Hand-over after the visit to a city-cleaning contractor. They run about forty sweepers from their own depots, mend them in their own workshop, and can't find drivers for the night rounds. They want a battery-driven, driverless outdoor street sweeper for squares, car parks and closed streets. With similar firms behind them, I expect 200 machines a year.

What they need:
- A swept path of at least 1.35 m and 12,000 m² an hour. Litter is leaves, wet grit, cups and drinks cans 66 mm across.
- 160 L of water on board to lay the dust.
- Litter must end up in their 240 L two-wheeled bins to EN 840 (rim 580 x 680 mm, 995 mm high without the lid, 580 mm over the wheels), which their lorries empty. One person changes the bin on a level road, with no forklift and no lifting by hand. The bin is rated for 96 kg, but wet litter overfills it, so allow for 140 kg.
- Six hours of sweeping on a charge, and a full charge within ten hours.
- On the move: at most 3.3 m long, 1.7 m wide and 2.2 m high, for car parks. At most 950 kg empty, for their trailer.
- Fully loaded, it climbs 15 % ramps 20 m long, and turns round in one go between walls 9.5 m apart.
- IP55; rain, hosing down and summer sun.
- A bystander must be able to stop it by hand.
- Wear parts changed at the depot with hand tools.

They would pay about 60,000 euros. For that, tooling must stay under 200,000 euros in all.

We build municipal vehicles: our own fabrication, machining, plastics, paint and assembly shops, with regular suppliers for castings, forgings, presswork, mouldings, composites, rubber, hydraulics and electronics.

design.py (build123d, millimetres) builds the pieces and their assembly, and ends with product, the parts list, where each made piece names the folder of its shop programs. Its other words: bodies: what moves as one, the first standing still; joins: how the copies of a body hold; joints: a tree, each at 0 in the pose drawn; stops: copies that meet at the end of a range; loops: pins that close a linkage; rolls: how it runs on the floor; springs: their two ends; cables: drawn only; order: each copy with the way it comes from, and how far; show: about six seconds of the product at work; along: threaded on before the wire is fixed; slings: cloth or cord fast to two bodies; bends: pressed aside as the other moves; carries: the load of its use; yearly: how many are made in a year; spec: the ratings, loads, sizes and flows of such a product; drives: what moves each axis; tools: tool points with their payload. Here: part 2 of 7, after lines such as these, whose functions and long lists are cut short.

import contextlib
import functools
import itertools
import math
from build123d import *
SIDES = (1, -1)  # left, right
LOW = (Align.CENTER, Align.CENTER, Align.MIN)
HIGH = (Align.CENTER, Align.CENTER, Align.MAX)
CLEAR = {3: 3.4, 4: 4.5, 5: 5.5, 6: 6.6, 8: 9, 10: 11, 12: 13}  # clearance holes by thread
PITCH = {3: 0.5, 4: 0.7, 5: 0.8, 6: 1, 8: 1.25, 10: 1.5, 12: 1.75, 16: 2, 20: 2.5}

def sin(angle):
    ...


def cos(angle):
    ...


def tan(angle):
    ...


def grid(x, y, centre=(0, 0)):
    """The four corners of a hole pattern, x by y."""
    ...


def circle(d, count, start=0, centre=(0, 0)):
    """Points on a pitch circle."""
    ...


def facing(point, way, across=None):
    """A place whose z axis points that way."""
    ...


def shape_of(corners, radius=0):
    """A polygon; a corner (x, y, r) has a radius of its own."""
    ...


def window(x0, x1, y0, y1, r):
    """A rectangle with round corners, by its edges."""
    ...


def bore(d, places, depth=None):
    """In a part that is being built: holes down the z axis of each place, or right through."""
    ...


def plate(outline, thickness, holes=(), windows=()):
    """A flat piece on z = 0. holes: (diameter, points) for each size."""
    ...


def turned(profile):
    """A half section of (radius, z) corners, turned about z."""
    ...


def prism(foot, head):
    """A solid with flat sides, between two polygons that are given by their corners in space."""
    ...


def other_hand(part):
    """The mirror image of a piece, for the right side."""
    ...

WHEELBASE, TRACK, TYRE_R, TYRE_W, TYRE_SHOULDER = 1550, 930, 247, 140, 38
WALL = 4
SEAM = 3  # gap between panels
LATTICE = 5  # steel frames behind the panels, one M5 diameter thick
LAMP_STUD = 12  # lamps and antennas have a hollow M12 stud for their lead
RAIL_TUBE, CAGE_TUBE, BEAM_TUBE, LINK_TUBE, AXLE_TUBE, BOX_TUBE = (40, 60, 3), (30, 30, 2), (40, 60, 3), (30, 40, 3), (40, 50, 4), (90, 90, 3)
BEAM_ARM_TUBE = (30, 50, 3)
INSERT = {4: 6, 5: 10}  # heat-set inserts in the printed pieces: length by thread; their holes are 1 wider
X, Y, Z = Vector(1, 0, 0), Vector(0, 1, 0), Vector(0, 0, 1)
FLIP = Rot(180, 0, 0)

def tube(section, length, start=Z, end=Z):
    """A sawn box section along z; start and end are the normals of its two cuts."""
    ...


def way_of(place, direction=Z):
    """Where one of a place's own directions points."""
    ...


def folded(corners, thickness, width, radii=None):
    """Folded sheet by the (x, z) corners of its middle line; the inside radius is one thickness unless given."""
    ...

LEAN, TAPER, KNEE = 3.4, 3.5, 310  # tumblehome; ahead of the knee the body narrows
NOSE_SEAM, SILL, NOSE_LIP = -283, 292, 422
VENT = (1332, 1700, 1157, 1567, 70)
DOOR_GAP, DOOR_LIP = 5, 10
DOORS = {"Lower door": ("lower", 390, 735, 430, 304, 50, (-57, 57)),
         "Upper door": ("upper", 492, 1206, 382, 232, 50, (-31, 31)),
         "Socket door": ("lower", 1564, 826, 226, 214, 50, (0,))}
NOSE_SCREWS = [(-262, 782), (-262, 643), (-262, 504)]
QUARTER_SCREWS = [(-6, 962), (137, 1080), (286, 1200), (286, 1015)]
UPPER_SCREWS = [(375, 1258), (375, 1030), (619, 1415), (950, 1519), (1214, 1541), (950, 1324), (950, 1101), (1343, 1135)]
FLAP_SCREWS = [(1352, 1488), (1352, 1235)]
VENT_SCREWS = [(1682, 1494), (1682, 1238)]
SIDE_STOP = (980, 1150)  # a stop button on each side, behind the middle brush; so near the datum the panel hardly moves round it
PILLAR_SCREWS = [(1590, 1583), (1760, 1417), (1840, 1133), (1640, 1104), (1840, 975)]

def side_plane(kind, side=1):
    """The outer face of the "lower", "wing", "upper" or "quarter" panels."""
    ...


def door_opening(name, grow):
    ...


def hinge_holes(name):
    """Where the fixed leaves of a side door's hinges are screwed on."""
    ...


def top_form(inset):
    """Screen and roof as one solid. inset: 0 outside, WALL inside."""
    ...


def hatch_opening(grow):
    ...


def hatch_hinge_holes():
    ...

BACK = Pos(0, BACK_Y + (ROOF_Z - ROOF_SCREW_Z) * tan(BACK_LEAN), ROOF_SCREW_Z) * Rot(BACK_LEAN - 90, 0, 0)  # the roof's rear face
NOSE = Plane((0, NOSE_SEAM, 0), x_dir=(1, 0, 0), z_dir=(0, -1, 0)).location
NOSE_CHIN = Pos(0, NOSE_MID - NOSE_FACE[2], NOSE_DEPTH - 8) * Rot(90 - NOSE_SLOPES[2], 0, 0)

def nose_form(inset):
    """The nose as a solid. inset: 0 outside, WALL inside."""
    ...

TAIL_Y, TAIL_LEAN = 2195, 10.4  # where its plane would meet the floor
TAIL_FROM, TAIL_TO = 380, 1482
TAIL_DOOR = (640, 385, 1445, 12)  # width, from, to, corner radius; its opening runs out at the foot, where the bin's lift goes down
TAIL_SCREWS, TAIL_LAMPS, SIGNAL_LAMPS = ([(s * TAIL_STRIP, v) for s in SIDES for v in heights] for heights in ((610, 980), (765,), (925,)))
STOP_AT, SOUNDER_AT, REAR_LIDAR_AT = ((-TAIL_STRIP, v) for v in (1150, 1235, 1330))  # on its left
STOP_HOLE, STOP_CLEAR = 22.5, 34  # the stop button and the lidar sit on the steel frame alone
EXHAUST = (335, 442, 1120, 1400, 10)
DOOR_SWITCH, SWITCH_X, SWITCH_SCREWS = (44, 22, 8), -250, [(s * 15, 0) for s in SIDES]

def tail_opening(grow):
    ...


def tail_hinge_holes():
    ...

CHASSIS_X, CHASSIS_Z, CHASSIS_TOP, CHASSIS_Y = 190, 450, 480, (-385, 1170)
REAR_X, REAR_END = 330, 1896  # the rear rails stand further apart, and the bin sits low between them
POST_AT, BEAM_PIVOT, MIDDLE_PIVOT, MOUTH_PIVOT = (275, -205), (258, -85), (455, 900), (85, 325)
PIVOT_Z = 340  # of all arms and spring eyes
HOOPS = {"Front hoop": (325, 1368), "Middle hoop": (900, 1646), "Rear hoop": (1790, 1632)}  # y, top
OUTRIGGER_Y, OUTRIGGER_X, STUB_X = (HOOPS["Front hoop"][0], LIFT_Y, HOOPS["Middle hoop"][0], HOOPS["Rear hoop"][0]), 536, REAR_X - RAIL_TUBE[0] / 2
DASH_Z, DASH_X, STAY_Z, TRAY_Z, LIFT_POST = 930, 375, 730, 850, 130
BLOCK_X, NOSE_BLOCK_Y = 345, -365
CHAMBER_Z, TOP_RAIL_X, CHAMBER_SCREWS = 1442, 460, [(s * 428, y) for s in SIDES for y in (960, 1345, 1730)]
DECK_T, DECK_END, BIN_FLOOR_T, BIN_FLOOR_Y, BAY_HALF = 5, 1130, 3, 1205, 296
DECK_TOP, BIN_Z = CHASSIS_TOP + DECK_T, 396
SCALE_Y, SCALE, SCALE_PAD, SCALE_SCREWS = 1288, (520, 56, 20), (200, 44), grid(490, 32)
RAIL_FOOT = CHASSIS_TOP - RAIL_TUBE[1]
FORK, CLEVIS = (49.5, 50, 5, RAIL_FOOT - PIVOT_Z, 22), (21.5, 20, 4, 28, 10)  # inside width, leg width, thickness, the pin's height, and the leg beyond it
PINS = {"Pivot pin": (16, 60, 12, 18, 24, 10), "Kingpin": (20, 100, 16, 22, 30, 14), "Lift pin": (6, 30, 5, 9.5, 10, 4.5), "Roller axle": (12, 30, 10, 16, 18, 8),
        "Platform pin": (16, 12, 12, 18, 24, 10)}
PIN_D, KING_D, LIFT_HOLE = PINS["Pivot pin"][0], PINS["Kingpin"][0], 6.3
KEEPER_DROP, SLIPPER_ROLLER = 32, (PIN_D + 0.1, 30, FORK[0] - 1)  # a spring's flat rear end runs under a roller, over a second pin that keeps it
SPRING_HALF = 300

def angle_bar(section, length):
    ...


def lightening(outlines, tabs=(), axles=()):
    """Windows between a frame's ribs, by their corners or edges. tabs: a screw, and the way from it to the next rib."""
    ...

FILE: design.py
def make_upper_frame():
    outline = shape_of([(KNEE, 985), (810, 1030), (1450, 1060), (1870, 930, 20), (1880, 1140, 100), (1755, 1600, 160), (1300, 1594), (775, 1550, 420), (KNEE, 1258)])
    u0, u1, v0, v1, r = VENT
    round_door = [[(344, 1012), (458, 1023), (458, 1322), (344, 1251)], [(482, 1025), (810, 1054), (810, 1076), (482, 1076)], [(480, 1336), (882, 1336), (882, 1535), (782, 1526, 200)]]
    round_vent = [[(1014, 1064), (1320, 1078), (1320, 1571), (918, 1538), (918, 1182), (1014, 1182)],  # its corner is left solid for the stop button
                  [(1362, 1080), (1455, 1084), (1772, 986), (1772, 1440), (1745, 1535), (1714, 1560), (1714, 1190), (1672, 1145), (1362, 1145)],
                  [(1808, 996), (1848, 996), (1855, 1140), (1808, 1310)]]
    ways = [Y, -Y, Y, Y, Y, -X, -X]
    windows = lightening(round_door + round_vent, [*zip(UPPER_SCREWS, ways), *zip(PILLAR_SCREWS[1:], (X, X, Y))])
    windows += [door_opening("Upper door", -DOOR_LIP), window(u0 + 38, u1 - 38, v0 + 15, v1 - 15, 45)]
    return plate(outline, LATTICE, [(5, UPPER_SCREWS + FLAP_SCREWS + VENT_SCREWS + PILLAR_SCREWS), (4, hinge_holes("Upper door")), (STOP_HOLE, [SIDE_STOP])], windows)


def make_quarter_frame():
    return plate(shape_of([(-50, 932, 6), (KNEE - 0.5, 995), (KNEE - 0.5, 1250), (-50, 950, 6)]), LATTICE, [(5, QUARTER_SCREWS)], lightening([[(40, 972), (268, 1012), (268, 1175), (150, 1066)]]))


SOCKET_AT, SOCKET_DEPTH, SOCKET_SCREWS, SOCKET_T, SOCKET_BAR = (DOORS["Socket door"][1] + 82, DOORS["Socket door"][2]), 40, 60, 4, 70


def socket_bracket_corners():
    half, t = DOORS["Socket door"][4] / 2 - DOOR_LIP - 4, SOCKET_T
    return [(-half - 34, -t / 2), (-half, -t / 2), (-half, -SOCKET_DEPTH - t / 2), (half, -SOCKET_DEPTH - t / 2), (half, -t / 2), (half + 34, -t / 2)]


def make_socket_bracket():
    with BuildPart() as bracket:
        add(folded(socket_bracket_corners(), SOCKET_T, SOCKET_BAR))
        bore(40, [(0, 0)])
        bore(4, [(s * SOCKET_SCREWS / 2, 0) for s in SIDES])
    return bracket.part


# The bin's lift runs only while one hand holds its up or down button and the other the enabling one, behind the left socket door, where no foot is near the platform.
LIFT_BUTTONS = {name: Pos(*at) * Rot(0, 0, -90) for name, at in (("up button", (64, 17)), ("down button", (64, -17)), ("enabling button", (-64, 0)))}
CONTROL_HOLE, CONTROL_NOTCH = 22.3, (3.2, 13)  # IEC 60947-5-1; the notch's width, and its end from the middle


def make_control_bracket():
    with BuildPart() as bracket:
        add(make_socket_bracket())
        with BuildSketch():
            with Locations(*LIFT_BUTTONS.values()):
                Circle(CONTROL_HOLE / 2)
                Rectangle(*CONTROL_NOTCH, align=(Align.CENTER, Align.MIN))
        extrude(amount=SOCKET_DEPTH + SOCKET_T, dir=-Z, mode=Mode.SUBTRACT)
    return bracket.part


# Bought units by their floor plan: length, width, height, where they stand; and how many plugs each takes
UNITS = {"Traction controller": (230, 150, 75, (270, 1040)), "Fan controller": (190, 110, 65, (305, 900)),
         "Brake actuator": (230, 100, 100, (-270, 1065)), "Pump": (190, 100, 105, (-302, 915)),
         "Computer": (240, 170, 72, (135, -45)), "Router": (130, 80, 42, (190, 230)), "Converter": (180, 100, 70, (25, 195)),
         "Logic converter": (120, 70, 40, (195, 115)), "Power box": (190, 150, 95, (-170, 195)), "Fuse box": (130, 70, 55, (62, 95)), "Tail controller": (116, 200, 45, (352, 1645))}
SOCKETS, SOCKET_HIGH = {"Traction controller": 4, "Fan controller": 3, "Brake actuator": 3, "Pump": 6, "Computer": 11, "Router": 7, "Converter": 2, "Logic converter": 4,
                        "Power box": 12, "Fuse box": 3, "Tail controller": 18}, 12
SOCKET_ROWS = {"Power box": (2, 40), "Tail controller": (6, 33)}  # how many, and their pitch
ON_DECK, ON_TRAY = ("Traction controller", "Fan controller", "Brake actuator", "Pump"), ("Computer", "Router", "Converter", "Logic converter", "Power box", "Fuse box")
UNIT_EAR, UNIT_FOOT = 9, 5
BATTERY, BATTERY_Y, BATTERY_NOTCH = (500, 560, 375), 18, 40  # 23.5 kWh in two tiers of 16 cells; its screws stand in notches at its corners
BATTERY_LEDGE = (60, 50)  # its poles stand on a ledge along the rear edge, so that their leads pass under the tray's rail: width, depth
BATTERY_SCREWS, BATTERY_POLES = grid(BATTERY[0] - BATTERY_NOTCH, BATTERY[1] - BATTERY_NOTCH, (0, BATTERY_Y)), [(-180, 235), (-120, 265)]
TANK, TANK_Y, TANK_BEVEL, TANK_WALL, STRAP_X = (820, 432, 520), 570, 30, 5, 250
STRAP_SCREWS = grid(2 * STRAP_X, TANK[1] + 16, (0, TANK_Y))
HOSE_Y, HOSE_D, PORT_X = 885, 150, 333  # the tank's fittings sit on the lands at its ends
DECK_HOLE, DECK_HOLES = 50, [(s * x, y) for x, y in ((100, 1080), (PORT_X, 815)) for s in SIDES]


def unit_screws(name):
    length, width, _, at = UNITS[name]
    return grid(length - 2 * UNIT_EAR, width - 30, at)


def make_deck():
    half, front = BATTERY[0] / 2, BATTERY_Y - BATTERY[1] / 2
    outline = shape_of([(s * x, y) for s in SIDES for x, y in [(half, front), (half, 305), (420, 305), (420, DECK_END)][::s]], 10)
    return plate(outline, DECK_T, [(5, [p for name in ON_DECK for p in unit_screws(name)] + STRAP_SCREWS), (CLEAR[8], BATTERY_SCREWS), (HOSE_D + 50, [(0, HOSE_Y + 10)]),
                                   (DECK_HOLE, DECK_HOLES + [(s * PORT_X, TANK_Y) for s in SIDES])])


BRACKET_X, BRACKET_REACH, BRACKET_DROP = 358, 45, 26


def tail_y(z):
    """The tail frame's front face."""
    return TAIL_Y - z * tan(TAIL_LEAN) - (WALL + LATTICE) / cos(TAIL_LEAN)


def make_bin_floor():
    """A trough that hangs on the rear rails; its walls guide the bin's wheels."""
    t = BIN_FLOOR_T
    half = [(REAR_X + RAIL_TUBE[0] / 2 - 5, CHASSIS_TOP + t / 2), (BAY_HALF + t / 2, CHASSIS_TOP + t / 2), (BAY_HALF + t / 2, BIN_Z - t / 2)]
    with BuildPart() as trough:
        add(folded([(s * x, z) for s in SIDES for x, z in half[::s]], t, REAR_END - BIN_FLOOR_Y))
        scale_at = Pos(0, SCALE_Y - (BIN_FLOOR_Y + REAR_END) / 2, BIN_Z)
        extrude(scale_pad(2).moved(scale_at), amount=t, dir=-Z, mode=Mode.SUBTRACT)
        bore(CLEAR[5], [scale_at * Pos(*p) for p in SCALE_SCREWS], t)
    return trough.part


def scale_pad(grow):
    length, width = (size / 2 + grow for size in SCALE_PAD)
    return window(-length, length, -width, width, 4 + grow)


def make_bin_scale():
    """Screwed under the trough, on z = 0; its pad lies flush with the floor."""
    with BuildPart() as bar:
        Box(*SCALE, align=HIGH)
        extrude(scale_pad(0), amount=BIN_FLOOR_T)
        bore(5, SCALE_SCREWS, 12)
    return bar.part


def make_floor_rib():
    return tube(CAGE_TUBE, 2 * BAY_HALF - 10)


SPLASH = (386, 550, 295, CHASSIS_TOP - 8, 2)  # x from, to; z from, to; thickness


def make_splash_plate():
    return plate(window(*SPLASH[:4], 10), SPLASH[4])


def tail_leg(frame):
    """The corner and the end of a bracket's leg that lies on the tail frame, from a point on that frame downward."""
    t, down = LATTICE, Vector(sin(TAIL_LEAN), 0, -cos(TAIL_LEAN))
    corner = frame + Vector(t / 2 * (tan(TAIL_LEAN) - 1 / cos(TAIL_LEAN)), 0, -t / 2)
    return [(p.X, p.Z) for p in (corner, corner + down * (BRACKET_DROP + 14))]


def tail_leg_hole(frame):
    return facing(frame + Vector(sin(TAIL_LEAN), 0, -cos(TAIL_LEAN)) * BRACKET_DROP, (cos(TAIL_LEAN), 0, sin(TAIL_LEAN)))


def tail_bracket_corners():
    return [(-BRACKET_REACH, -LATTICE / 2), *tail_leg(Vector())]


def make_tail_bracket():
    """Hangs under a floor, with x pointing back to the tail frame."""
    with BuildPart() as bracket:
        add(folded(tail_bracket_corners(), LATTICE, BRACKET_BAR))
        bore(5, [tail_leg_hole(Vector())], LATTICE + 1)
    return bracket.part


TAIL_STAY_Z, BRACKET_BAR, TAB_BAR = 560, 40, 36  # the last two: widths of flat bar
TAIL_FIXINGS = [(s * BRACKET_X, (z + (WALL + LATTICE) * sin(TAIL_LEAN)) / cos(TAIL_LEAN) - BRACKET_DROP) for z in (TAIL_STAY_Z, CHAMBER_Z) for s in SIDES]
SWITCH_AT = (SWITCH_X, TAIL_DOOR[2] + 6)
MAGNET_AT = (SWITCH_X, TAIL_DOOR[2] - DOOR_LIP - DOOR_SWITCH[1] / 2 - 3)


def about(centre, points):
    return [(centre[0] + x, centre[1] + y) for x, y in points]


def make_tail_frame():
    holes = [(5, TAIL_SCREWS), (CLEAR[5], TAIL_FIXINGS), (4, tail_hinge_holes() + about(SWITCH_AT, SWITCH_SCREWS)), (30, [*TAIL_LAMPS, *SIGNAL_LAMPS, SOUNDER_AT]),
             (STOP_HOLE, [STOP_AT]), (LAMP_STUD + 0.5, [REAR_LIDAR_AT])]
    return plate(window(-378, 378, TAIL_FROM + 10, TAIL_TO - 6, 15), LATTICE, holes, [tail_opening(-DOOR_LIP), window(*EXHAUST)])


def roof_tab_corners():
    foot = CHAMBER_Z + FLOOR_T + LATTICE / 2
    low, high = ((BACK * Pos(0, up, -WALL - LATTICE / 2)).position for up in (26, -14))
    return [(low.Y - 62, foot), (low.Y - 26, foot), (low.Y, low.Z), (high.Y, high.Z)]


def make_roof_tab():
    """Stands on the chamber's floor, behind a screw in the roof's rear face; x runs back from y = 0."""
    with BuildPart() as tab:
        add(folded(roof_tab_corners(), LATTICE, TAB_BAR))
        bore(5, [Rot(0, 0, -90) * BACK], WALL + LATTICE + 1)
    return tab.part


HATCH_SHIM, HATCH_GASKET = 2, 3  # the frame lies so far under the hatch, and the gasket between them is squeezed to that


def make_hatch_shim():
    return plate(hatch_opening(32), HATCH_SHIM, [(CLEAR[4], hatch_hinge_holes())], [hatch_opening(DOOR_GAP / 2)])


def make_hatch_gasket():
    """The rain that comes in at the gap runs round outside it, and out again at the hatch's foot."""
    return plate(hatch_opening(-2), HATCH_GASKET, windows=[hatch_opening(-DOOR_LIP)])


def make_hatch_frame():
    return plate(hatch_opening(32), LATTICE, [(4, hatch_hinge_holes())], [hatch_opening(-DOOR_LIP)])


BIN_STOP, BIN_STOP_Y, FLOOR_RIB_Y = (30, 3), 1255, 1710
# A spring bolt shoots in behind each of the bin's wheels.
BOLT_PLATE, BOLT_BASE, BOLT_D, BOLT_AXIS, BOLT_THROW = (62, 60, 8), (60, 56, 3), 14, 12, 38
BOLT_AT, BOLT_SCREWS = (REAR_X + 2, 1822, CHASSIS_TOP + BIN_FLOOR_T + BOLT_PLATE[2]), grid(40, 40)  # the middle of its base


def make_bin_stop():
    return angle_bar(BIN_STOP, 2 * BAY_HALF - 10)


def make_bolt_plate():
    length, width, t = BOLT_PLATE
    return plate(window(-length / 2, length / 2, -width / 2, width / 2, 4), t, [(6, BOLT_SCREWS)])


def make_spring_bolt_case():
    length, width, t = BOLT_BASE
    with BuildPart() as case:
        add(plate(window(-length / 2, length / 2, -width / 2, width / 2, 4), t, [(CLEAR[6], BOLT_SCREWS)]))
        with Locations(facing((0, 0, BOLT_AXIS), X)):
            Cylinder(BOLT_AXIS - 1, length)
        bore(BOLT_D + 0.4, [facing((0, 0, BOLT_AXIS), X)])
    return case.part


def make_spring_bolt():
    """Shot toward -x. Its handle is pulled and turned to hold it back."""
    handle = BOLT_BASE[0] / 2 + BOLT_D / 2
    with BuildPart() as bolt:
        with Locations(facing((handle + BOLT_D / 2, 0, BOLT_AXIS), -X)):
            Cylinder(BOLT_D / 2, BOLT_BASE[0] + BOLT_D + BOLT_THROW, align=LOW)
        with Locations((handle, 0, BOLT_AXIS)):
            Cylinder(5, 55, align=LOW)
    return bolt.part


# ---------------------------------------------------------------- the bin's lift
# Two columns behind the bay lower a platform to the road. For travel it is folded up, past its balance, inside the tail door, and a spring bolt shoots in behind it.
REAR_PLATE_T, COLUMN, RAM, COLUMN_Z, STROKE = 10, 76, 66, (505, 1060), 385
COLUMN_AT = (BRACKET_X, REAR_END + REAR_PLATE_T + COLUMN / 2)
COLUMN_SCREWS, STAY_SCREWS, RAM_SCREWS = (530, 650), (TAIL_STAY_Z + 22, TAIL_STAY_Z + 46), (420, 470)  # heights
SILL_T, FOOT_T, LIFT_FOOT_X = 8, 10, COLUMN_AT[0] - RAM / 2
PLATFORM_PIVOT, DOG, FOLD = (2010, BIN_Z + 30), 60, 108  # y and z; the pin that rests on the foot lies so far behind it; degrees folded
PLATFORM_Y, PLATFORM_WALL, PLATFORM_CHEEK, TOE = (1988, 2560), 57, 15, (40, 5)
HEEL = 100  # a doubler, so long and as thick as the toe, lies under the platform's front edge
PLATFORM_BOLT_X, PLATFORM_BOLT_Z = 335, TAIL_STAY_Z - LATTICE - BOLT_PLATE[2] - BOLT_AXIS  # it hangs under the left tail stay
PLATFORM_BOLT_Y = PLATFORM_PIVOT[0] + (PLATFORM_PIVOT[1] - BIN_Z + BIN_FLOOR_T + BOLT_D / 2 + 0.5) / sin(FOLD) + (PLATFORM_BOLT_Z - PLATFORM_PIVOT[1]) / tan(FOLD)
REAR_PLATE_Z, GUSSET_X = (BIN_Z - 61, COLUMN_SCREWS[1] + 30), COLUMN_AT[0] + 16  # from, to; a gusset ties each column's seat to the rear outrigger
# Where the rising sill passes the rear plate, a safety edge stops the lift and sends it down again.
TOE_EDGE, TOE_EDGE_SCREWS = (2 * LIFT_FOOT_X - 20, 20, 25), [(x, 14) for x in (-260, 0, 260)]  # length, thickness, height
# A see-saw flap at the platform's end stands 65 mm high in the wheels' way, until the road lifts its heavier rear half and lays it flat.
ROLL_PIVOT, ROLL_TONGUE, ROLL_REACH, ROLL_RISE = (2595, BIN_Z + 20), 80, 100, 45  # y and z; its length forward and back; degrees
ROLL_PIN, ROLL_DOG, ROLL_CHEEK, ROLL_PLAY = 10, 32, 5, 0.5  # a second pin, so far over the pivot, lands on the cheek


def make_rear_plate():
    """Closes the rear rails and the trough, and carries the columns; y runs up."""
    edge, (low, top) = COLUMN_AT[0] + COLUMN / 2, REAR_PLATE_Z
    half = [(LIFT_FOOT_X, low, 20), (edge, RAIL_FOOT - 20, 20), (edge, top, 10), (BAY_HALF + 18, top, 10), (BAY_HALF + 18, COLUMN_Z[0], 4), (BAY_HALF + 1, CHASSIS_TOP + 8, 4), (BAY_HALF + 1, BIN_Z - 1, 4)]
    holes = [(CLEAR[10], [(s * COLUMN_AT[0], z) for s in SIDES for z in COLUMN_SCREWS]), (5, about((0, low), TOE_EDGE_SCREWS))]
    return plate(shape_of([(s * x, z, r) for s in SIDES for x, z, r in half[::s]]), REAR_PLATE_T, holes)


def make_column_gusset():
    """Seen from the side; it passes under the spring bolt."""
    front, low, high, top = OUTRIGGER_Y[-1] + RAIL_TUBE[0] / 2, RAIL_FOOT + 4, CHASSIS_TOP - 4, REAR_PLATE_Z[1] - 8
    return plate(shape_of([(front, low), (REAR_END, low), (REAR_END, top), (REAR_END - 14, top, 4), (BOLT_AT[1] + 10, high + 8, 20), (front, high)]), REAR_PLATE_T)


def make_toe_edge():
    """A rubber profile on an aluminium angle. z = 0 is the rear plate's front face, y = 0 its lower edge, and z points forward."""
    length, thick, high = TOE_EDGE
    with BuildPart() as edge:
        with BuildSketch(Plane.YZ):
            add(shape_of([(0, -REAR_PLATE_T), (-high, -REAR_PLATE_T, 8), (-high, thick - REAR_PLATE_T, 8), (0, thick - REAR_PLATE_T), (0, 3), (high, 3), (high, 0), (0, 0)]))
        extrude(amount=length / 2, both=True)
        bore(CLEAR[5], TOE_EDGE_SCREWS)
    return edge.part


def ram_section(play=0):
    """Its grooves run on the column's two ribs."""
    return square(RAM + 2 * play, 4) - [window(play - 10, 10 - play, *sorted((s * (RAM / 2 - 9 + play), s * RAM)), 0) for s in SIDES]


def make_column():
    """The outer tube with the motor in its head, and a tapped rib in front and behind; z is the height over the road."""
    with BuildPart() as column:
        extrude(square(COLUMN, 6).moved(Pos(0, 0, COLUMN_Z[0])), amount=COLUMN_Z[1] - COLUMN_Z[0])
        extrude(ram_section(0.2).moved(Pos(0, 0, COLUMN_Z[0])), amount=STROKE + 90, mode=Mode.SUBTRACT)
        bore(10, [facing((0, -COLUMN / 2, z), -Y) for z in COLUMN_SCREWS], 12)
        bore(8, [facing((0, COLUMN / 2, z), Y) for z in STAY_SCREWS], 12)
    return column.part


def make_ram():
    with BuildPart() as ram:
        extrude(ram_section().moved(Pos(0, 0, BIN_Z - 4)), amount=COLUMN_Z[0] + STROKE + 90 - BIN_Z)
        bore(CLEAR[10], [facing((0, 0, z), X) for z in RAM_SCREWS])
    return ram.part


def tail_stay_corners():
    back, leg = COLUMN_AT[1] + (COLUMN + LATTICE) / 2, tail_leg(Vector(tail_y(TAIL_STAY_Z), 0, TAIL_STAY_Z))
    return [(back, STAY_SCREWS[1] + 14), (back, leg[0][1]), *leg]


def make_tail_stay():
    """From a column's back to the tail frame; x runs back from y = 0."""
    with BuildPart() as stay:
        add(folded(tail_stay_corners(), LATTICE, BRACKET_BAR))
        bore(5, [tail_leg_hole(Vector(tail_y(TAIL_STAY_Z), 0, TAIL_STAY_Z))], LATTICE + 1)
        bore(CLEAR[8], [facing((COLUMN_AT[1] + COLUMN / 2 + LATTICE, 0, z), X) for z in STAY_SCREWS], LATTICE + 1)
    return stay.part


def make_lift_foot():
    """Seen from the side. The platform's second pin lies in the notch when it is down, and on the raised edge when it is folded."""
    (y, z), r, front = PLATFORM_PIVOT, PIN_D / 2, COLUMN_AT[1] - RAM / 2
    stop = [(y + reach * cos(FOLD) - r * sin(FOLD), z + reach * sin(FOLD) + r * cos(FOLD)) for reach in (DOG - 18, DOG + 14)]
    outline = shape_of([(front, BIN_Z - SILL_T), (y + DOG + 20, BIN_Z - SILL_T, 4), (y + DOG + 20, z - 4, 2), (y + DOG - 16, z - 4), (y + 22, z + 26, 20), *stop, (front, stop[1][1], 6)])
    return plate(outline, FOOT_T, [(PIN_D + 0.2, [(y, z), (y + DOG, z + 0.1)]), (10, [(COLUMN_AT[1], high) for high in RAM_SCREWS])])


def make_lift_sill():
    half = LIFT_FOOT_X - FOOT_T
    return plate(window(-half, half, COLUMN_AT[1] - RAM / 2, PLATFORM_Y[0] - 3, 0), SILL_T)


def make_platform():
    """As it lies when it is down, about its middle."""
    t, middle = BIN_FLOOR_T, sum(PLATFORM_Y) / 2
    with BuildPart() as platform:
        add(folded([(s * (BAY_HALF + t / 2), z) for s in SIDES for z in (BIN_Z + PLATFORM_WALL, BIN_Z - t / 2)[::s]], t, PLATFORM_Y[1] - PLATFORM_Y[0]))
        with BuildSketch(Plane.YZ):
            with Locations(*[(PLATFORM_PIVOT[0] + y - middle, PLATFORM_PIVOT[1]) for y in (0, DOG)]):
                Circle(CLEAR[12] / 2)
            add(shape_of([(PLATFORM_Y[1] - middle - 90, BIN_Z + PLATFORM_WALL + 1), (PLATFORM_Y[1] - middle + 1, BIN_Z + 16), (PLATFORM_Y[1] - middle + 1, BIN_Z + PLATFORM_WALL + 1)]))
        extrude(amount=BAY_HALF + 10, both=True, mode=Mode.SUBTRACT)
    return platform.part


def make_platform_cheek():
    """About the pivot."""
    return plate(window(-18, DOG + 18, -22, 22, 8), PLATFORM_CHEEK, [(12, [(0, 0), (DOG, 0)])])


def make_platform_toe():
    """Stiffens the free edge, and meets the road together with the sill. A second one is the roll stop's counterweight."""
    return plate(window(10 - BAY_HALF, BAY_HALF - 10, -TOE[0], 0, 3), TOE[1])


def make_platform_heel():
    """Carries the bin's front foot across to the walls. It is welded all round."""
    return plate(window(10 - BAY_HALF, BAY_HALF - 10, 0, HEEL, 3), TOE[1])


def make_roll_stop():
    """As it lies flat, about its pivot. Its front half is a tongue between the platform's walls."""
    t, under, top, land = BIN_FLOOR_T, BIN_Z - ROLL_PIVOT[1], ROLL_DOG + ROLL_PIN + 2, 16
    with BuildPart() as flap:
        add(folded([(s * (BAY_HALF + t / 2 - ROLL_PLAY), z) for s in SIDES for z in (top, under + t / 2)[::s]], t, ROLL_TONGUE + ROLL_REACH).moved(Pos(0, (ROLL_REACH - ROLL_TONGUE) / 2, 0)))
        with BuildSketch(Plane.YZ):
            add(shape_of([(land, top), (ROLL_REACH, under + land), (ROLL_REACH, top)]))
            with Locations((0, 0), (0, ROLL_DOG)):
                Circle(ROLL_PIN / 2 + 0.1)
        extrude(amount=BAY_HALF + 10, both=True, mode=Mode.SUBTRACT)
        with BuildSketch():
            add([window(*sorted((s * (BAY_HALF - 2 * t), s * (BAY_HALF + 10))), -ROLL_TONGUE - 1, -land, 0) for s in SIDES])
        extrude(amount=top + 1, both=True, mode=Mode.SUBTRACT)
    return flap.part

def make_roll_stop_pin():
    with BuildPart() as pin:
        Cylinder(ROLL_PIN / 2, BIN_FLOOR_T + ROLL_CHEEK + 2 * ROLL_PLAY, align=LOW)
    return pin.part


def make_roll_stop_cheek():
    """Seen from the side, about the pivot. The flap's upper pin lands on its horn."""
    r, front, half = ROLL_PIN / 2, PLATFORM_Y[1] - ROLL_PIVOT[0] - 70, 17
    horn = [(reach * sin(ROLL_RISE) + r * cos(ROLL_RISE), reach * cos(ROLL_RISE) - r * sin(ROLL_RISE)) for reach in (ROLL_DOG + 10, ROLL_DOG - 10)]
    outline = shape_of([(front, -half, 5), (22, -half, 10), (horn[0][0] + 12, horn[0][1] - 12, 6), *horn, (10, half, 6), (front, half, 5)])
    return plate(outline, ROLL_CHEEK, [(ROLL_PIN + 0.3, [(0, 0)])])


# ---------------------------------------------------------------- blocks and flanges in the skin
BLOCK, NOSE_BLOCK = (50, 20), (40, 30)  # sawn from flat bar


def shell_block(y, z):
    """Bonded inside the screen; a bolt comes up into it through the cage."""
    a, b = (max(p.Z for p, _ in top_form(WALL).find_intersection_points(Axis((0, y + s * BLOCK[1] / 2, 0), Z))) - z for s in SIDES)
    with BuildPart() as block:
        Box(*BLOCK, 120, align=LOW)
        split(bisect_by=Plane((0, 0, (a + b) / 2), z_dir=(0, b - a, BLOCK[1])), keep=Keep.BOTTOM)
        bore(6, [FLIP], 20)
    return block.part


BLOCKS = {"Dash block": (POST_AT[1], DASH_Z + CAGE_TUBE[1] / 2), "Brow block": HOOPS["Front hoop"]}


def make_dash_block():
    return shell_block(*BLOCKS["Dash block"])


def make_brow_block():
    return shell_block(*BLOCKS["Brow block"])


def make_nose_block():
    """It lies on a rail, with z pointing forward, and is cut to the chin's slope."""
    with BuildPart() as block:
        with Locations((0, 0, -20)):
            Box(*NOSE_BLOCK, 200, align=LOW)
        split(bisect_by=Plane(NOSE_BLOCKS[0].inverse() * NOSE * NOSE_CHIN * Pos(0, 0, -WALL)), keep=Keep.BOTTOM)
        bore(6, [facing((0, -NOSE_BLOCK[1] / 2, 0), -Y)], 22)
    return block.part


NOSE_BLOCKS = [facing((s * CHASSIS_X, NOSE_BLOCK_Y, CHASSIS_TOP + NOSE_BLOCK[1] / 2), -Y, X) for s in SIDES]


def make_left_nose_flange():
    """Bonded inside the nose; the wing's front screws go into it."""
    low, high, thick = NOSE_SCREWS[-1][1] - 12, NOSE_SCREWS[0][1] + 12, 6
    strip_from = lambda u0, u1: window(u0, u1, low, high, 0).moved(Pos(0, 0, -WALL - thick))
    with BuildPart() as flange:
        extrude(strip_from(NOSE_SEAM - 22, NOSE_SEAM + 1), amount=thick + 10)
        add(nose_form(WALL).moved(side_plane("wing").location.inverse() * NOSE), mode=Mode.INTERSECT)
        extrude(window(NOSE_SEAM - 2, NOSE_SEAM + 5, low - 1, high + 1, 0).moved(Pos(0, 0, -WALL)), amount=20, mode=Mode.SUBTRACT)
        extrude(strip_from(NOSE_SEAM - 1, NOSE_SEAM + SEAM), amount=thick - 2)
        extrude(strip_from(NOSE_SEAM + SEAM, NOSE_SCREWS[0][0] + 9), amount=thick)
        with Locations(*[(u, v, -WALL) for u, v in NOSE_SCREWS]):
            Cylinder(7.5, INSERT[5] + 2, align=HIGH)
        bore(5 + 1, NOSE_SCREWS)
    return flange.part


def make_right_nose_flange():
    return other_hand(make_left_nose_flange())


# ---------------------------------------------------------------- axles, steering and wheels
KINGPIN_X, AXLE_Z, KING_BLOCK = 380, 212, (40, 187, 260)  # block: square, from, to
KING_BUSH = (KING_D, 26, 20, 32, 3)  # sintered bush: bore, seat, length, flange and its thickness
CHEEK_T, WEB, WEB_X = 10, (12, 60, 112), 412  # knuckle: cheeks, and its web's thickness, width and height
KING_PLAY = 0.7  # over the upper bush; the weight lies on the lower one
LOWER_CHEEK_Z, UPPER_CHEEK_Z = KING_BLOCK[1] - KING_BUSH[4] - CHEEK_T, KING_BLOCK[2] + KING_BUSH[4] + KING_PLAY
STEER_ARM, ACKERMANN = 130, 10  # at full lock the wheels stand at 33 and 27 degrees, for a radius of 2.7 m
BALL_AT = (KINGPIN_X - STEER_ARM * sin(ACKERMANN), STEER_ARM * cos(ACKERMANN))
RACK_Y, RACK_X, RACK_TRAVEL, BALL_LENGTH = 140, 200, 60, 24
BALL_Z = LOWER_CHEEK_Z + CHEEK_T + BALL_LENGTH / 2
RACK_Z, RACK_SCREWS, RACK_PLATE_T = BALL_Z + BALL_LENGTH / 2 + 5, grid(140, 76, (0, RACK_Y)), 8
TIE_ROD = math.dist(BALL_AT, (RACK_X, RACK_Y))
SEAT_Z, SEAT, SEAT_T, SEAT_SCREWS, LEAF, CLAMP_T = 287, (96, 80), 10, grid(60, 52), (48, 7), 10  # the bolts stand close beside the leaves
STUB_FROM = WEB_X + WEB[0]  # hub sizes run outward from here
BEARING, BEARING_AT, HUB_FACE, HUB_FLANGE, PILOT = (25, 52, 15), 8, 62, (130, 12), 60  # two bearings 6205
SPACER = (26, 32, 26)  # between their inner rings: bore, outside, length
WHEEL_BOLTS = circle(100, 4)  # PCD 100, 4 x M12
RIM_R, RIM_HALF, WHEEL_PAD = 152, 60, 15
WHEEL_BOLT, WHEEL_PITCH = (23, 17, 27), 1.5  # M12 x 1.5 with a 60 degree cone seat: the cone's diameter, across flats, length
CONE = (WHEEL_BOLT[0] - 12) / 2 / tan(30)
SPRING_X = {0: CHASSIS_X, WHEELBASE: REAR_X}  # by axle
SLIPPER = (265, 335)  # the main leaf's flat rear end, from the axle
# Under the full load the rubber buffers stand 9 mm or more over the axles. Squeezed by 10 mm they end the travel, before a tyre's shoulder meets its wing
BUFFER, BUFFER_GAP, BUFFER_PAD = (50, 40), {"Front bump post": 12, "Rear bump post": 20}, 8
BUMP_AT = {"Front bump post": (290, 0, AXLE_Z + AXLE_TUBE[1] / 2), "Rear bump post": (REAR_X, WHEELBASE, SEAT_Z + 3 * LEAF[1] + CLAMP_T)}  # where the buffer lands


def make_axle_beam():
    return tube(AXLE_TUBE, 2 * KINGPIN_X - KING_BLOCK[0])


def make_kingpin_block():
    with BuildPart() as block:
        Box(KING_BLOCK[0], KING_BLOCK[0], KING_BLOCK[2] - KING_BLOCK[1], align=LOW)
        bore(KING_BUSH[1], [(0, 0)])
    return block.part


def make_spring_riser():
    return tube(AXLE_TUBE, SEAT_Z - SEAT_T - AXLE_Z - AXLE_TUBE[1] / 2)


def seat_outline():
    return window(-SEAT[0] / 2, SEAT[0] / 2, -SEAT[1] / 2, SEAT[1] / 2, 8)


def make_spring_seat():
    return plate(seat_outline(), SEAT_T, [(10, SEAT_SCREWS), (12.5, [(0, 0)])])


def make_spring_clamp():
    return plate(seat_outline(), CLAMP_T, [(CLEAR[10], SEAT_SCREWS), (18, [(0, 0)])])


def make_leaf_spring():
    """Three leaves with a bushed eye in front and a slipper end behind, held together by a centre bolt and its nut."""
    width, t = LEAF
    eye, eye_r, flat = PIVOT_Z - SEAT_Z, 22, 50
    camber = eye - SLIPPER_ROLLER[1] / 2 - 3 * t
    with BuildPart() as spring:
        with BuildSketch(Plane.YZ):
            for s, reach in ((-1, SPRING_HALF), (1, SLIPPER[0])):
                rise = lambda y: camber * ((y - flat) / (reach - flat)) ** 2
                for k, end in enumerate((140, 220, reach)):
                    low, high = k * t - 0.5 * bool(k), (k + 1) * t
                    with BuildLine():
                        for z in (low, high):
                            Line((0, z), (s * flat, z))
                            ThreePointArc([(s * y, z + rise(y)) for y in (flat, (flat + end) / 2, end)])
                        Line((0, low), (0, high))
                        Line((s * end, low + rise(end)), (s * end, high + rise(end)))
                    make_face()
            add(window(SLIPPER[0] - 1, SLIPPER[1], camber + 2 * t, camber + 3 * t, 0))
            with Locations((-SPRING_HALF, eye)):
                Circle(eye_r - 0.5)
        extrude(amount=width / 2, both=True)
        with Locations(facing((0, -SPRING_HALF, eye), X)):
            Cylinder(13, FORK[0] - 1)
        bore(PIN_D + 0.1, [facing((0, -SPRING_HALF, eye), X)])
        Cylinder(6, 6, align=HIGH)
        with BuildSketch(Plane.XY.offset(3 * t)):
            RegularPolygon(6.5, 6, major_radius=False)
        extrude(amount=6.5)
        Cylinder(4, 3 * t + 10, align=LOW)
    return spring.part


def bump_post(name):
    return tube(CAGE_TUBE, RAIL_FOOT - BUMP_AT[name][2] - BUFFER_GAP[name] - BUFFER[1] - BUFFER_PAD)


def make_front_bump_post():
    return bump_post("Front bump post")


def make_rear_bump_post():
    return bump_post("Rear bump post")


def make_buffer_pad():
    return ring(8, BUFFER[0], BUFFER_PAD)


def make_buffer():
    """Hollow at its tip; the M8 stud points to -z."""
    r, high = BUFFER[0] / 2, BUFFER[1]
    return turned([(0, -12), (4, -12), (4, 0), (r, 0), (r, 4), (r - 3, 4), (r - 3, high - 3), (r - 6, high), (10, high), (10, high - 14), (0, high - 14)])


def make_rack_plate():
    return plate(window(-90, 90, -AXLE_TUBE[0] / 2 + 6, RACK_Y + 54, 12), RACK_PLATE_T, [(8, RACK_SCREWS)])


def make_steering_gear():
    """Rack housing with bellows, worm box, angle sensor and motor; the origin is on the rack."""
    foot = AXLE_Z - AXLE_TUBE[1] / 2 - RACK_Z
    bellows = [(r, z + 9 * k) for k in range(6) for r, z in ((17, 62), (17, 66), (24, 66), (24, 71))]
    half = [(22, 0), (22, 62), *bellows]
    with BuildPart() as gear:
        add(turned([(11.1, -116), *[(r, -z) for r, z in half[:0:-1]], *half[1:], (11.1, 116)]).rotate(Axis.Y, 90))
        with Locations((0, 0, foot)):
            with Locations((0, -36), (0, 36)):
                Box(164, 22, 12, align=LOW)
            Box(100, 60, 12, align=LOW)
        with Locations((0, 0, 14)):
            Cylinder(20, 30, align=LOW)
            with Locations((0, 0, 22)):
                Cylinder(46, 46, align=LOW)
                Cylinder(24, 60, align=LOW)
        with Locations(facing((0, 30, 60), Y)):
            Cylinder(36, 110, align=LOW)
        bore(CLEAR[8], [(x, y - RACK_Y, foot + 13) for x, y in RACK_SCREWS], 14)
    return gear.part


def make_rack():
    with BuildPart() as rack:
        Cylinder(11, 2 * RACK_X - 36, rotation=(0, 90, 0))
        with BuildSketch(Plane.XY.offset(-5)):
            SlotCenterToCenter(2 * RACK_X, 19)
            with Locations((-RACK_X, 0), (RACK_X, 0)):
                Circle(13)
                Circle(5.1, mode=Mode.SUBTRACT)
        extrude(amount=10)
    return rack.part


def make_tie_rod():
    """Along x, from one ball to the other."""
    with BuildPart() as rod:
        with Locations((TIE_ROD / 2, 0, 0)):
            Cylinder(7, TIE_ROD - 26, rotation=(0, 90, 0))
        with BuildSketch(Plane.YZ.offset(TIE_ROD / 2)):
            RegularPolygon(9, 6)
        extrude(amount=22, both=True)
        with Locations((0, 0), (TIE_ROD, 0)):
            Cylinder(17, 15)
            Sphere(11.05, mode=Mode.SUBTRACT)
    return rod.part


def make_tie_rod_ball():
    with BuildPart() as ball:
        Sphere(11)
        Cylinder(7.6, BALL_LENGTH)
        bore(10.1, [(0, 0)])
    return ball.part


def cheek_outline():
    return shape_of([(WEB_X - KINGPIN_X, -26), (WEB_X - KINGPIN_X, 26), (-24, 24, 20), (-24, -24, 20)])


def make_upper_cheek():
    return plate(cheek_outline(), CHEEK_T, [(KING_D, [(0, 0)])])


def make_steering_arm():
    """The knuckle's lower cheek."""
    x, y = BALL_AT[0] - KINGPIN_X, BALL_AT[1]
    outline = shape_of([(WEB_X - KINGPIN_X, -26), (WEB_X - KINGPIN_X, 26), (10, 40, 20), (x + 12, y + 18, 13), (x - 19, y + 12, 13), (-24, -24, 20)])
    return plate(outline, CHEEK_T, [(KING_D, [(0, 0)]), (10.2, [(x, y)])])


def make_knuckle_web():
    low = LOWER_CHEEK_Z - TYRE_R - 6
    return plate(window(-WEB[1] / 2, WEB[1] / 2, low, low + WEB[2], 6), WEB[0], [(30.2, [(0, 0)])])


NUT_AT = BEARING_AT + 2 * BEARING[2] + SPACER[2]
STUB_END = NUT_AT + 29
STUB_PROFILE = [(0, -WEB[0]), (15, -WEB[0]), (15, 0), (16.5, 0), (16.5, BEARING_AT), (12.505, BEARING_AT), (12.505, NUT_AT - 1.5), (12, NUT_AT - 1), (10.35, NUT_AT - 1),
                (10.35, NUT_AT + 2), (8, NUT_AT + 2), (8, NUT_AT + 6), (10, NUT_AT + 6), (10, STUB_END - 1.5), (8.5, STUB_END), (0, STUB_END)]
HUB_FROM, HUB_TO, HUB_BARREL, HUB_SHOULDER = BEARING_AT - 2, HUB_FACE + 8, 68, 46


def make_stub_axle():
    return turned(STUB_PROFILE)


def make_front_hub():
    """A bearing is pressed in from each end, against the shoulder between them."""
    seat, flange, inner, outer = BEARING[1] / 2 - 0.01, HUB_FLANGE[0] / 2, BEARING_AT + BEARING[2], NUT_AT - BEARING[2]
    with BuildPart() as hub:
        add(turned([(seat + 1, HUB_FROM), (HUB_BARREL / 2, HUB_FROM), (HUB_BARREL / 2, HUB_FACE - HUB_FLANGE[1]), (flange, HUB_FACE - HUB_FLANGE[1]), (flange, HUB_FACE), (PILOT / 2, HUB_FACE), (PILOT / 2, HUB_TO - 1),
                    (PILOT / 2 - 1, HUB_TO), (seat + 1, HUB_TO), (seat, HUB_TO - 1), (seat, outer), (HUB_SHOULDER / 2, outer), (HUB_SHOULDER / 2, inner), (seat, inner), (seat, HUB_FROM + 1)]))
        bore(12, WHEEL_BOLTS)
    return hub.part


def make_bearing_spacer():
    return ring(*SPACER)


def ring(inside, outside, height):
    return plate(Face(Wire.make_circle(outside / 2)), height, [(inside, [(0, 0)])])


def make_inner_ring():
    r, high = BEARING[0] / 2, BEARING[2]
    return turned([(r, 0), (16.8, 0), (16.8, 4.5), (15.5, 4.5), (15.5, high - 4.5), (16.8, high - 4.5), (16.8, high), (r, high)])


def make_outer_ring():
    """With both seals, and the balls that run in the inner ring's groove."""
    half = [(15.55, 4.53), (16.9, 4.53), (16.9, 0.3), (22, 0.3), (22, 0), (BEARING[1] / 2, 0)]
    return turned([*half, *[(r, BEARING[2] - z) for r, z in half[::-1]]])


def shoulder_screw(name):
    """The shoulder's end is on z = 0, and the thread points to -z."""
    d, length, m, thread_length, head, high = PINS[name]
    neck, root = 2.2 * PITCH[m], m / 2 - 0.7 * PITCH[m]
    with BuildPart() as pin:
        add(turned([(0, -thread_length), (m / 2, -thread_length), (m / 2, -neck), (root, -neck), (root, 0), (d / 2 - 0.01, 0), (d / 2 - 0.01, length),
                    (head / 2, length), (head / 2, length + high), (0, length + high)]))
        with BuildSketch(Plane.XY.offset(length + high)):
            RegularPolygon(d / 4, 6, major_radius=False)
        extrude(amount=-0.6 * high, mode=Mode.SUBTRACT)
    return pin.part


def flanged_bush(bore_d, seat, length, flange, t):
    """The flange bears on z = 0."""
    r = bore_d / 2 + 0.02
    return turned([(r, t), (flange / 2, t), (flange / 2, 0), (seat / 2, 0), (seat / 2, t - length + 0.8), (seat / 2 - 0.3, t - length), (r, t - length)])


DRUM_X, MOTOR_AT = 398, (-180, 20)  # traction motor from the axle: y, z
HUB_X = STUB_FROM + HUB_FACE


def make_transaxle():
    """Axle tubes, differential, two-stage gear case, spring seats and brake back plates."""
    with BuildPart() as axle:
        Cylinder(32, 2 * DRUM_X, rotation=(0, 90, 0))
        add(turned([(0, -60), (40, -60), (78, -10), (88, 52), (88, 150), (0, 150)]).rotate(Axis.Y, 90).moved(Pos(-12, 0, 0)))
        with BuildSketch(Plane.YZ.offset(50)):
            add(shape_of([(0, -70), (0, 84), (MOTOR_AT[0] - 88, MOTOR_AT[1] + 88, 80), (MOTOR_AT[0] - 88, MOTOR_AT[1] - 88, 80)]))
        extrude(amount=70)
        with Locations(*[(s * REAR_X, 0, SEAT_Z - TYRE_R) for s in SIDES]):
            Box(*SEAT, 16, align=HIGH)
        with Locations(*[facing((s * DRUM_X, 0, 0), X * s) for s in SIDES]):
            Cylinder(96, 5, align=HIGH)
        bore(30.1, [facing((s * DRUM_X, 0, 0), X * s) for s in SIDES], 140)
        bore(10, [(s * REAR_X + x, y, SEAT_Z - TYRE_R) for s in SIDES for x, y in SEAT_SCREWS], 16)
        bore(12.5, [(s * REAR_X, 0, SEAT_Z - TYRE_R) for s in SIDES], 8)
    return axle.part


def make_traction_motor():
    """Finned motor with its spring brake and encoder at the far end; the flange is on z = 0."""
    with BuildPart() as motor:
        add(turned([(0, 0), (82, 0), (82, 12), (72, 12), (72, 155), (60, 160), (60, 195), (25, 195), (25, 205), (0, 205)]))
        add(fins(80, 19, 119))
    return motor.part


def make_half_shaft():
    """Shaft, brake drum and wheel flange; z runs outward from the back plate."""
    face = HUB_X - DRUM_X
    with BuildPart() as shaft:
        add(turned([(0, -139), (15, -139), (15, 0.2), (24, 0.2), (24, 50), (84, 50), (84, 2), (92, 2), (92, 58), (40, 62), (40, face - HUB_FLANGE[1]), (HUB_FLANGE[0] / 2, face - HUB_FLANGE[1]),
                    (HUB_FLANGE[0] / 2, face), (PILOT / 2, face), (PILOT / 2, face + 8), (0, face + 8)]))
        bore(12, [(x, y, face) for x, y in WHEEL_BOLTS], HUB_FLANGE[1])
    return shaft.part


def make_rim():
    """12 inch alloy wheel with four forked spokes; z runs outward from the tyre's middle."""
    pad = HUB_X - TRACK / 2
    inner = shape_of([(74, 0, 6), (140, -40, 5), (145, 0), (140, 40, 5)])
    between = shape_of([(44, 0, 7), (138, -34, 5), (144, 0), (138, 34, 5)]).rotate(Axis.Z, 45)
    with BuildPart() as rim:
        add(turned([(0, 58), (24, 58), (27, 55), (31, 57), (70, 55), (125, 58), (146, 55), (147, RIM_HALF), (RIM_R, RIM_HALF), (RIM_R, -RIM_HALF), (145, -RIM_HALF), (145, 34),
                    (70, 34), (70, pad), (PILOT / 2 + 0.1, pad), (PILOT / 2 + 0.1, 48), (22, 55), (0, 55)]))
        with BuildSketch(Plane.XY.offset(pad + 4)):
            with PolarLocations(0, 4):
                add(inner)
                add(between)
            Circle(144.5, mode=Mode.INTERSECT)
        extrude(amount=40, mode=Mode.SUBTRACT)
        bore(CLEAR[12], WHEEL_BOLTS)
        bore(29, [(x, y, 70) for x, y in WHEEL_BOLTS], 70 - pad - WHEEL_PAD)
        with Locations(*[(x, y, pad + WHEEL_PAD) for x, y in WHEEL_BOLTS]):
            Cone(6, WHEEL_BOLT[0] / 2, CONE, align=HIGH, mode=Mode.SUBTRACT)
    return rim.part


def make_wheel_bolt():
    """The cone's large end is on z = 0."""
    d, across, length = WHEEL_BOLT
    with BuildPart() as bolt:
        add(turned([(0, -length), (5, -length), (6, 1 - length), (6, -CONE), (d / 2, 0), (d / 2, 1.5), (0, 1.5)]))
        with BuildSketch():
            RegularPolygon(across / 2, 6, major_radius=False)
        extrude(amount=11)
    return bolt.part


def make_tyre():
    half, bead, r = TYRE_W / 2, RIM_R - 1.5, TYRE_SHOULDER
    outer = [(bead, RIM_HALF + 2), (RIM_R + 9, half), *[(TYRE_R - r + r * sin(a), half - r + r * cos(a)) for a in range(0, 91, 9)]]
    inner = [(bead, 48), (165, 48), (165, half - 8), (215, half - 8), (215, half - 24), (TYRE_R - 14, half - 24)]
    other = lambda side: [(p[0], -p[1]) for p in side[::-1]]
    return turned([*outer, *other(outer), *other(inner)[::-1], *inner[::-1]])


# ---------------------------------------------------------------- brushes and their lifts
# A brush unit is drawn from the top face of its guard disc.
BEAM_TILT, FRONT_BRUSH = 4.5, (560, -611, 258)
MIDDLE_BRUSH = (MIDDLE_PIVOT[0], 450, 221)
BEAM = Pos(0, *FRONT_BRUSH[1:]) * Rot(-BEAM_TILT, 0, 0)
FOOT, BOX_TOP, LID, BEAM_Z, ARM_X = (98, 5), 100, (94, 5), 68, 305
MOTOR_D, MOTOR_TOP, MOTOR_SCREWS, MOTOR_PILOT = 72, 166, circle(60, 4, 45), 40
DISC_D, DISC_T, DRIVE_T, DISC_DROP, GUARD_WINDOWS = 300, 4, 6, 35, 6
SHAFT_D, KEY, HUB = 20, (6, 2.8), (44, 29)  # DIN 6885 key: width, depth in the hub; hub diameter and length
END_WASHER = (8.4, 30, 4)
STOCK, BRISTLES, TIP_D, TUFTS, BRUSH_SCREWS = (268, 16), 192, 396, 160, circle(150, 3)
SLEEVE, PIVOT_BUSH = (25, 46.5), (16, 18, 12, 24, 1)
BEAM_CABLE_X, BEAM_HOLE = (480, 262), 14
DRAIN, BOX_DRAINS, ARM_DRAIN = 8, grid(70, 70), 18  # rain and spray run out under the motors' boxes, the beam, and the arms, so far from their roots
# Each nozzle lays a flat fan of water on the road ahead of its brush: from behind the beam, under which it reaches, or from the rim of a middle guard disc
NOZZLE, NOZZLE_BEND = (36, 12, 10), 55  # its arm, its tip, and their height over its seat; the tip is bent so far toward the stud's side
BEAM_NOZZLE, BEAM_NOZZLE_SPLAY, DISC_NOZZLE, DISC_NOZZLE_TOE = (225, -19), 42, (137, 135), 8  # x and z from the beam's middle, degrees outward; radius and angle on the disc, degrees inward


def make_beam():
    half = FRONT_BRUSH[0] - BOX_TUBE[0] / 2
    w, h, wall = BEAM_TUBE
    with BuildPart() as beam:
        add(tube(BEAM_TUBE, 2 * half))
        bore(BEAM_HOLE, [facing((0, h / 2, half + s * BEAM_CABLE_X[0]), Y) for s in SIDES], wall + 1)
        bore(BEAM_HOLE, [facing((w / 2, 0, half + s * BEAM_CABLE_X[1]), X) for s in SIDES], wall + 1)
        bore(CLEAR[6], [facing((w / 2, BEAM_NOZZLE[1], half + s * BEAM_NOZZLE[0]), X) for s in SIDES], wall + 1)
        bore(DRAIN, [facing((0, -h / 2, half + s * BEAM_CABLE_X[0]), -Y) for s in SIDES], wall + 1)
    return beam.part


def arm_line(root, pivot):
    """The place of an arm that runs from its root to a pivot, and its length."""
    run = Vector(pivot) - root
    return facing(root, run, X - run * (run.X / run.dot(run))), run.length


def arm(section, root, pivot, face):
    """Cut to lie against a face at its root, bored for the pivot sleeve, and drained at its low end."""
    place, length = arm_line(root, pivot)
    down = Y * math.copysign(1, -way_of(place, Y).Z)
    with BuildPart() as piece:
        add(tube(section, length + 25, way_of(place.inverse(), face)))
        bore(SLEEVE[0], [facing((0, 0, length), way_of(place.inverse(), X))])
        bore(DRAIN, [facing(down * section[1] / 2 + Z * ARM_DRAIN, down)], section[2] + 1)
    return piece.part


def beam_arm_ends(side):
    return (BEAM * Pos(side * ARM_X, BEAM_TUBE[0] / 2, BEAM_Z)).position, (side * BEAM_PIVOT[0], BEAM_PIVOT[1], PIVOT_Z)


def make_left_beam_arm():
    return arm(BEAM_ARM_TUBE, *beam_arm_ends(1), way_of(BEAM, Y))


def make_right_beam_arm():
    return arm(BEAM_ARM_TUBE, *beam_arm_ends(-1), way_of(BEAM, Y))


def middle_arm_ends(side):
    x, y, z = MIDDLE_BRUSH
    return Vector(side * x, y + BOX_TUBE[0] / 2, z + 72), (side * x, MIDDLE_PIVOT[1], PIVOT_Z)


def make_middle_arm():
    return arm(LINK_TUBE, *middle_arm_ends(1), Y)


def make_pivot_sleeve():
    r, outer, length = PIVOT_BUSH[1] / 2, SLEEVE[0] / 2 - 0.05, SLEEVE[1]
    return turned([(r, 0), (outer, 0), (outer, length - 0.5), (outer - 0.5, length), (r + 0.5, length), (r, length - 0.5)])


def make_brush_box():
    return tube(BOX_TUBE, BOX_TOP - FOOT[1])


def square(size, r):
    return window(-size / 2, size / 2, -size / 2, size / 2, r)


def make_box_foot():
    return plate(square(FOOT[0], 4), FOOT[1], [(MOTOR_PILOT + 0.3, [(0, 0)]), (CLEAR[5], MOTOR_SCREWS), (DRAIN, BOX_DRAINS)])


def make_box_lid():
    return plate(square(LID[0], 4), LID[1], [(MOTOR_D + 1, [(0, 0)])])


def make_guard_disc():
    opening = shape_of([(84, -15), (124, -24), (124, 24), (84, 15)], 4)
    holes = [(MOTOR_PILOT + 0.3, [(0, 0)]), (CLEAR[5], MOTOR_SCREWS), (DRAIN, BOX_DRAINS), (6, circle(2 * DISC_NOZZLE[0], 1, DISC_NOZZLE[1]))]
    return plate(Face(Wire.make_circle(DISC_D / 2)), DISC_T, holes, [opening.rotate(Axis.Z, 360 * k / GUARD_WINDOWS + 20) for k in range(GUARD_WINDOWS)])


def make_drive_disc():
    return plate(Face(Wire.make_circle(DISC_D / 2 - 1)), DRIVE_T, [(HUB[0] + 0.2, [(0, 0)]), (6, BRUSH_SCREWS)])


def make_hub():
    """The motor's shaft enters at z = 0."""
    r, outer, length = SHAFT_D / 2 + 0.01, HUB[0] / 2, HUB[1]
    with BuildPart() as hub:
        add(turned([(r + 0.5, 0), (outer - 1, 0), (outer, 1), (outer, length), (r, length), (r, 0.5)]))
        Box(SHAFT_D / 2 + KEY[1], KEY[0], length, align=(Align.MIN, Align.CENTER, Align.MIN), mode=Mode.SUBTRACT)
    return hub.part


def motor_shaft(d, shoulder, reach, length, key, m):
    """Keyed output shaft with a tapped end; z = 0 is the motor's face, and the hub stands on the shoulder at reach. key: width, depth in the hub."""
    end = reach + length
    with BuildPart() as shaft:
        add(turned([(0, -30), (shoulder / 2, -30), (shoulder / 2, reach), (d / 2, reach), (d / 2, end - 0.8), (d / 2 - 0.8, end), (0, end)]))
        with Locations((0, 0, reach + 3)):
            Box(d / 2 + key[1] - 0.3, key[0] - 0.03, length - 6, align=(Align.MIN, Align.CENTER, Align.MIN))
        bore(m, [(0, 0, end)], 22)
    return shaft.part


BRUSH_REACH = FOOT[1] + DISC_DROP - HUB[1]


def make_brush_motor():
    """Planetary gear motor; its face is on z = 0 and the shaft points to +z."""
    r, length = MOTOR_D / 2, MOTOR_TOP - FOOT[1]
    with BuildPart() as motor:
        add(turned([(12.55, 3), (MOTOR_PILOT / 2, 3), (MOTOR_PILOT / 2, 0), (r, 0), (r, -70), (r - 1, -71), (r, -72), (r, 2 - length), (r - 2, -length), (0, -length), (0, -30.1), (12.55, -30.1)]))
        bore(5, MOTOR_SCREWS, 12)
    return motor.part


def make_brush_motor_shaft():
    return motor_shaft(SHAFT_D, 25, BRUSH_REACH, HUB[1] - 1, KEY, 8)


def tuft(root, tip):
    """A bundle of bristles that splays from one radius at the stock to another at the road."""
    ends = [[Vector(r + dx * w, dy * w, z) for dx, dy in ((1, 0), (0, 1), (-1, 0), (0, -1))] for r, w, z in ((root, 4, 1 - STOCK[1]), (tip, 6, DISC_DROP - BRISTLES))]
    return prism(*ends)


def make_brush():
    """A moulded stock with two rows of polypropylene tufts; z = 0 is its top."""
    rows = tuft(STOCK[0] / 2 - 6, TIP_D / 2 - 6), tuft(STOCK[0] / 2 - 16, TIP_D / 2 - 22)
    with BuildPart() as brush:
        add(plate(Face(Wire.make_circle(STOCK[0] / 2)), STOCK[1], [(60, [(0, 0)]), (CLEAR[6], BRUSH_SCREWS)]).moved(Pos(0, 0, -STOCK[1])))
        add([rows[k % 2].rotate(Axis.Z, 360 * k / TUFTS) for k in range(TUFTS)], clean=False)
    return brush.part


# Lift actuator, as sold: the rear pin is the origin, along y; the rod leaves toward +z, and the motor lies at -x
ACTUATOR_RET, SHORT_RET = 205, 155  # pin to pin, drawn in, of the mouth's actuator and of the brushes'; with the stroke of 100 or 50 added when out
ACTUATOR_PIN = 6.4  # pin holes
ACTUATOR_LUG = 20  # rear eye's width and thickness
ACTUATOR_SLOT = 0  # slot across both eyes for a flat tab, 0 in solid eyes that go inside a fork
ACTUATOR_ROD = 20  # rod diameter, also the front eye's thickness
ACTUATOR_TUBE = 33  # tube diameter
ACTUATOR_MOTOR = 38  # motor diameter plus 4
ACTUATOR_OFF = 38  # tube's axis to motor's axis
ACTUATOR_CAN = 58  # motor length above the gearbox
ACTUATOR_GEAR = 30  # gearbox height
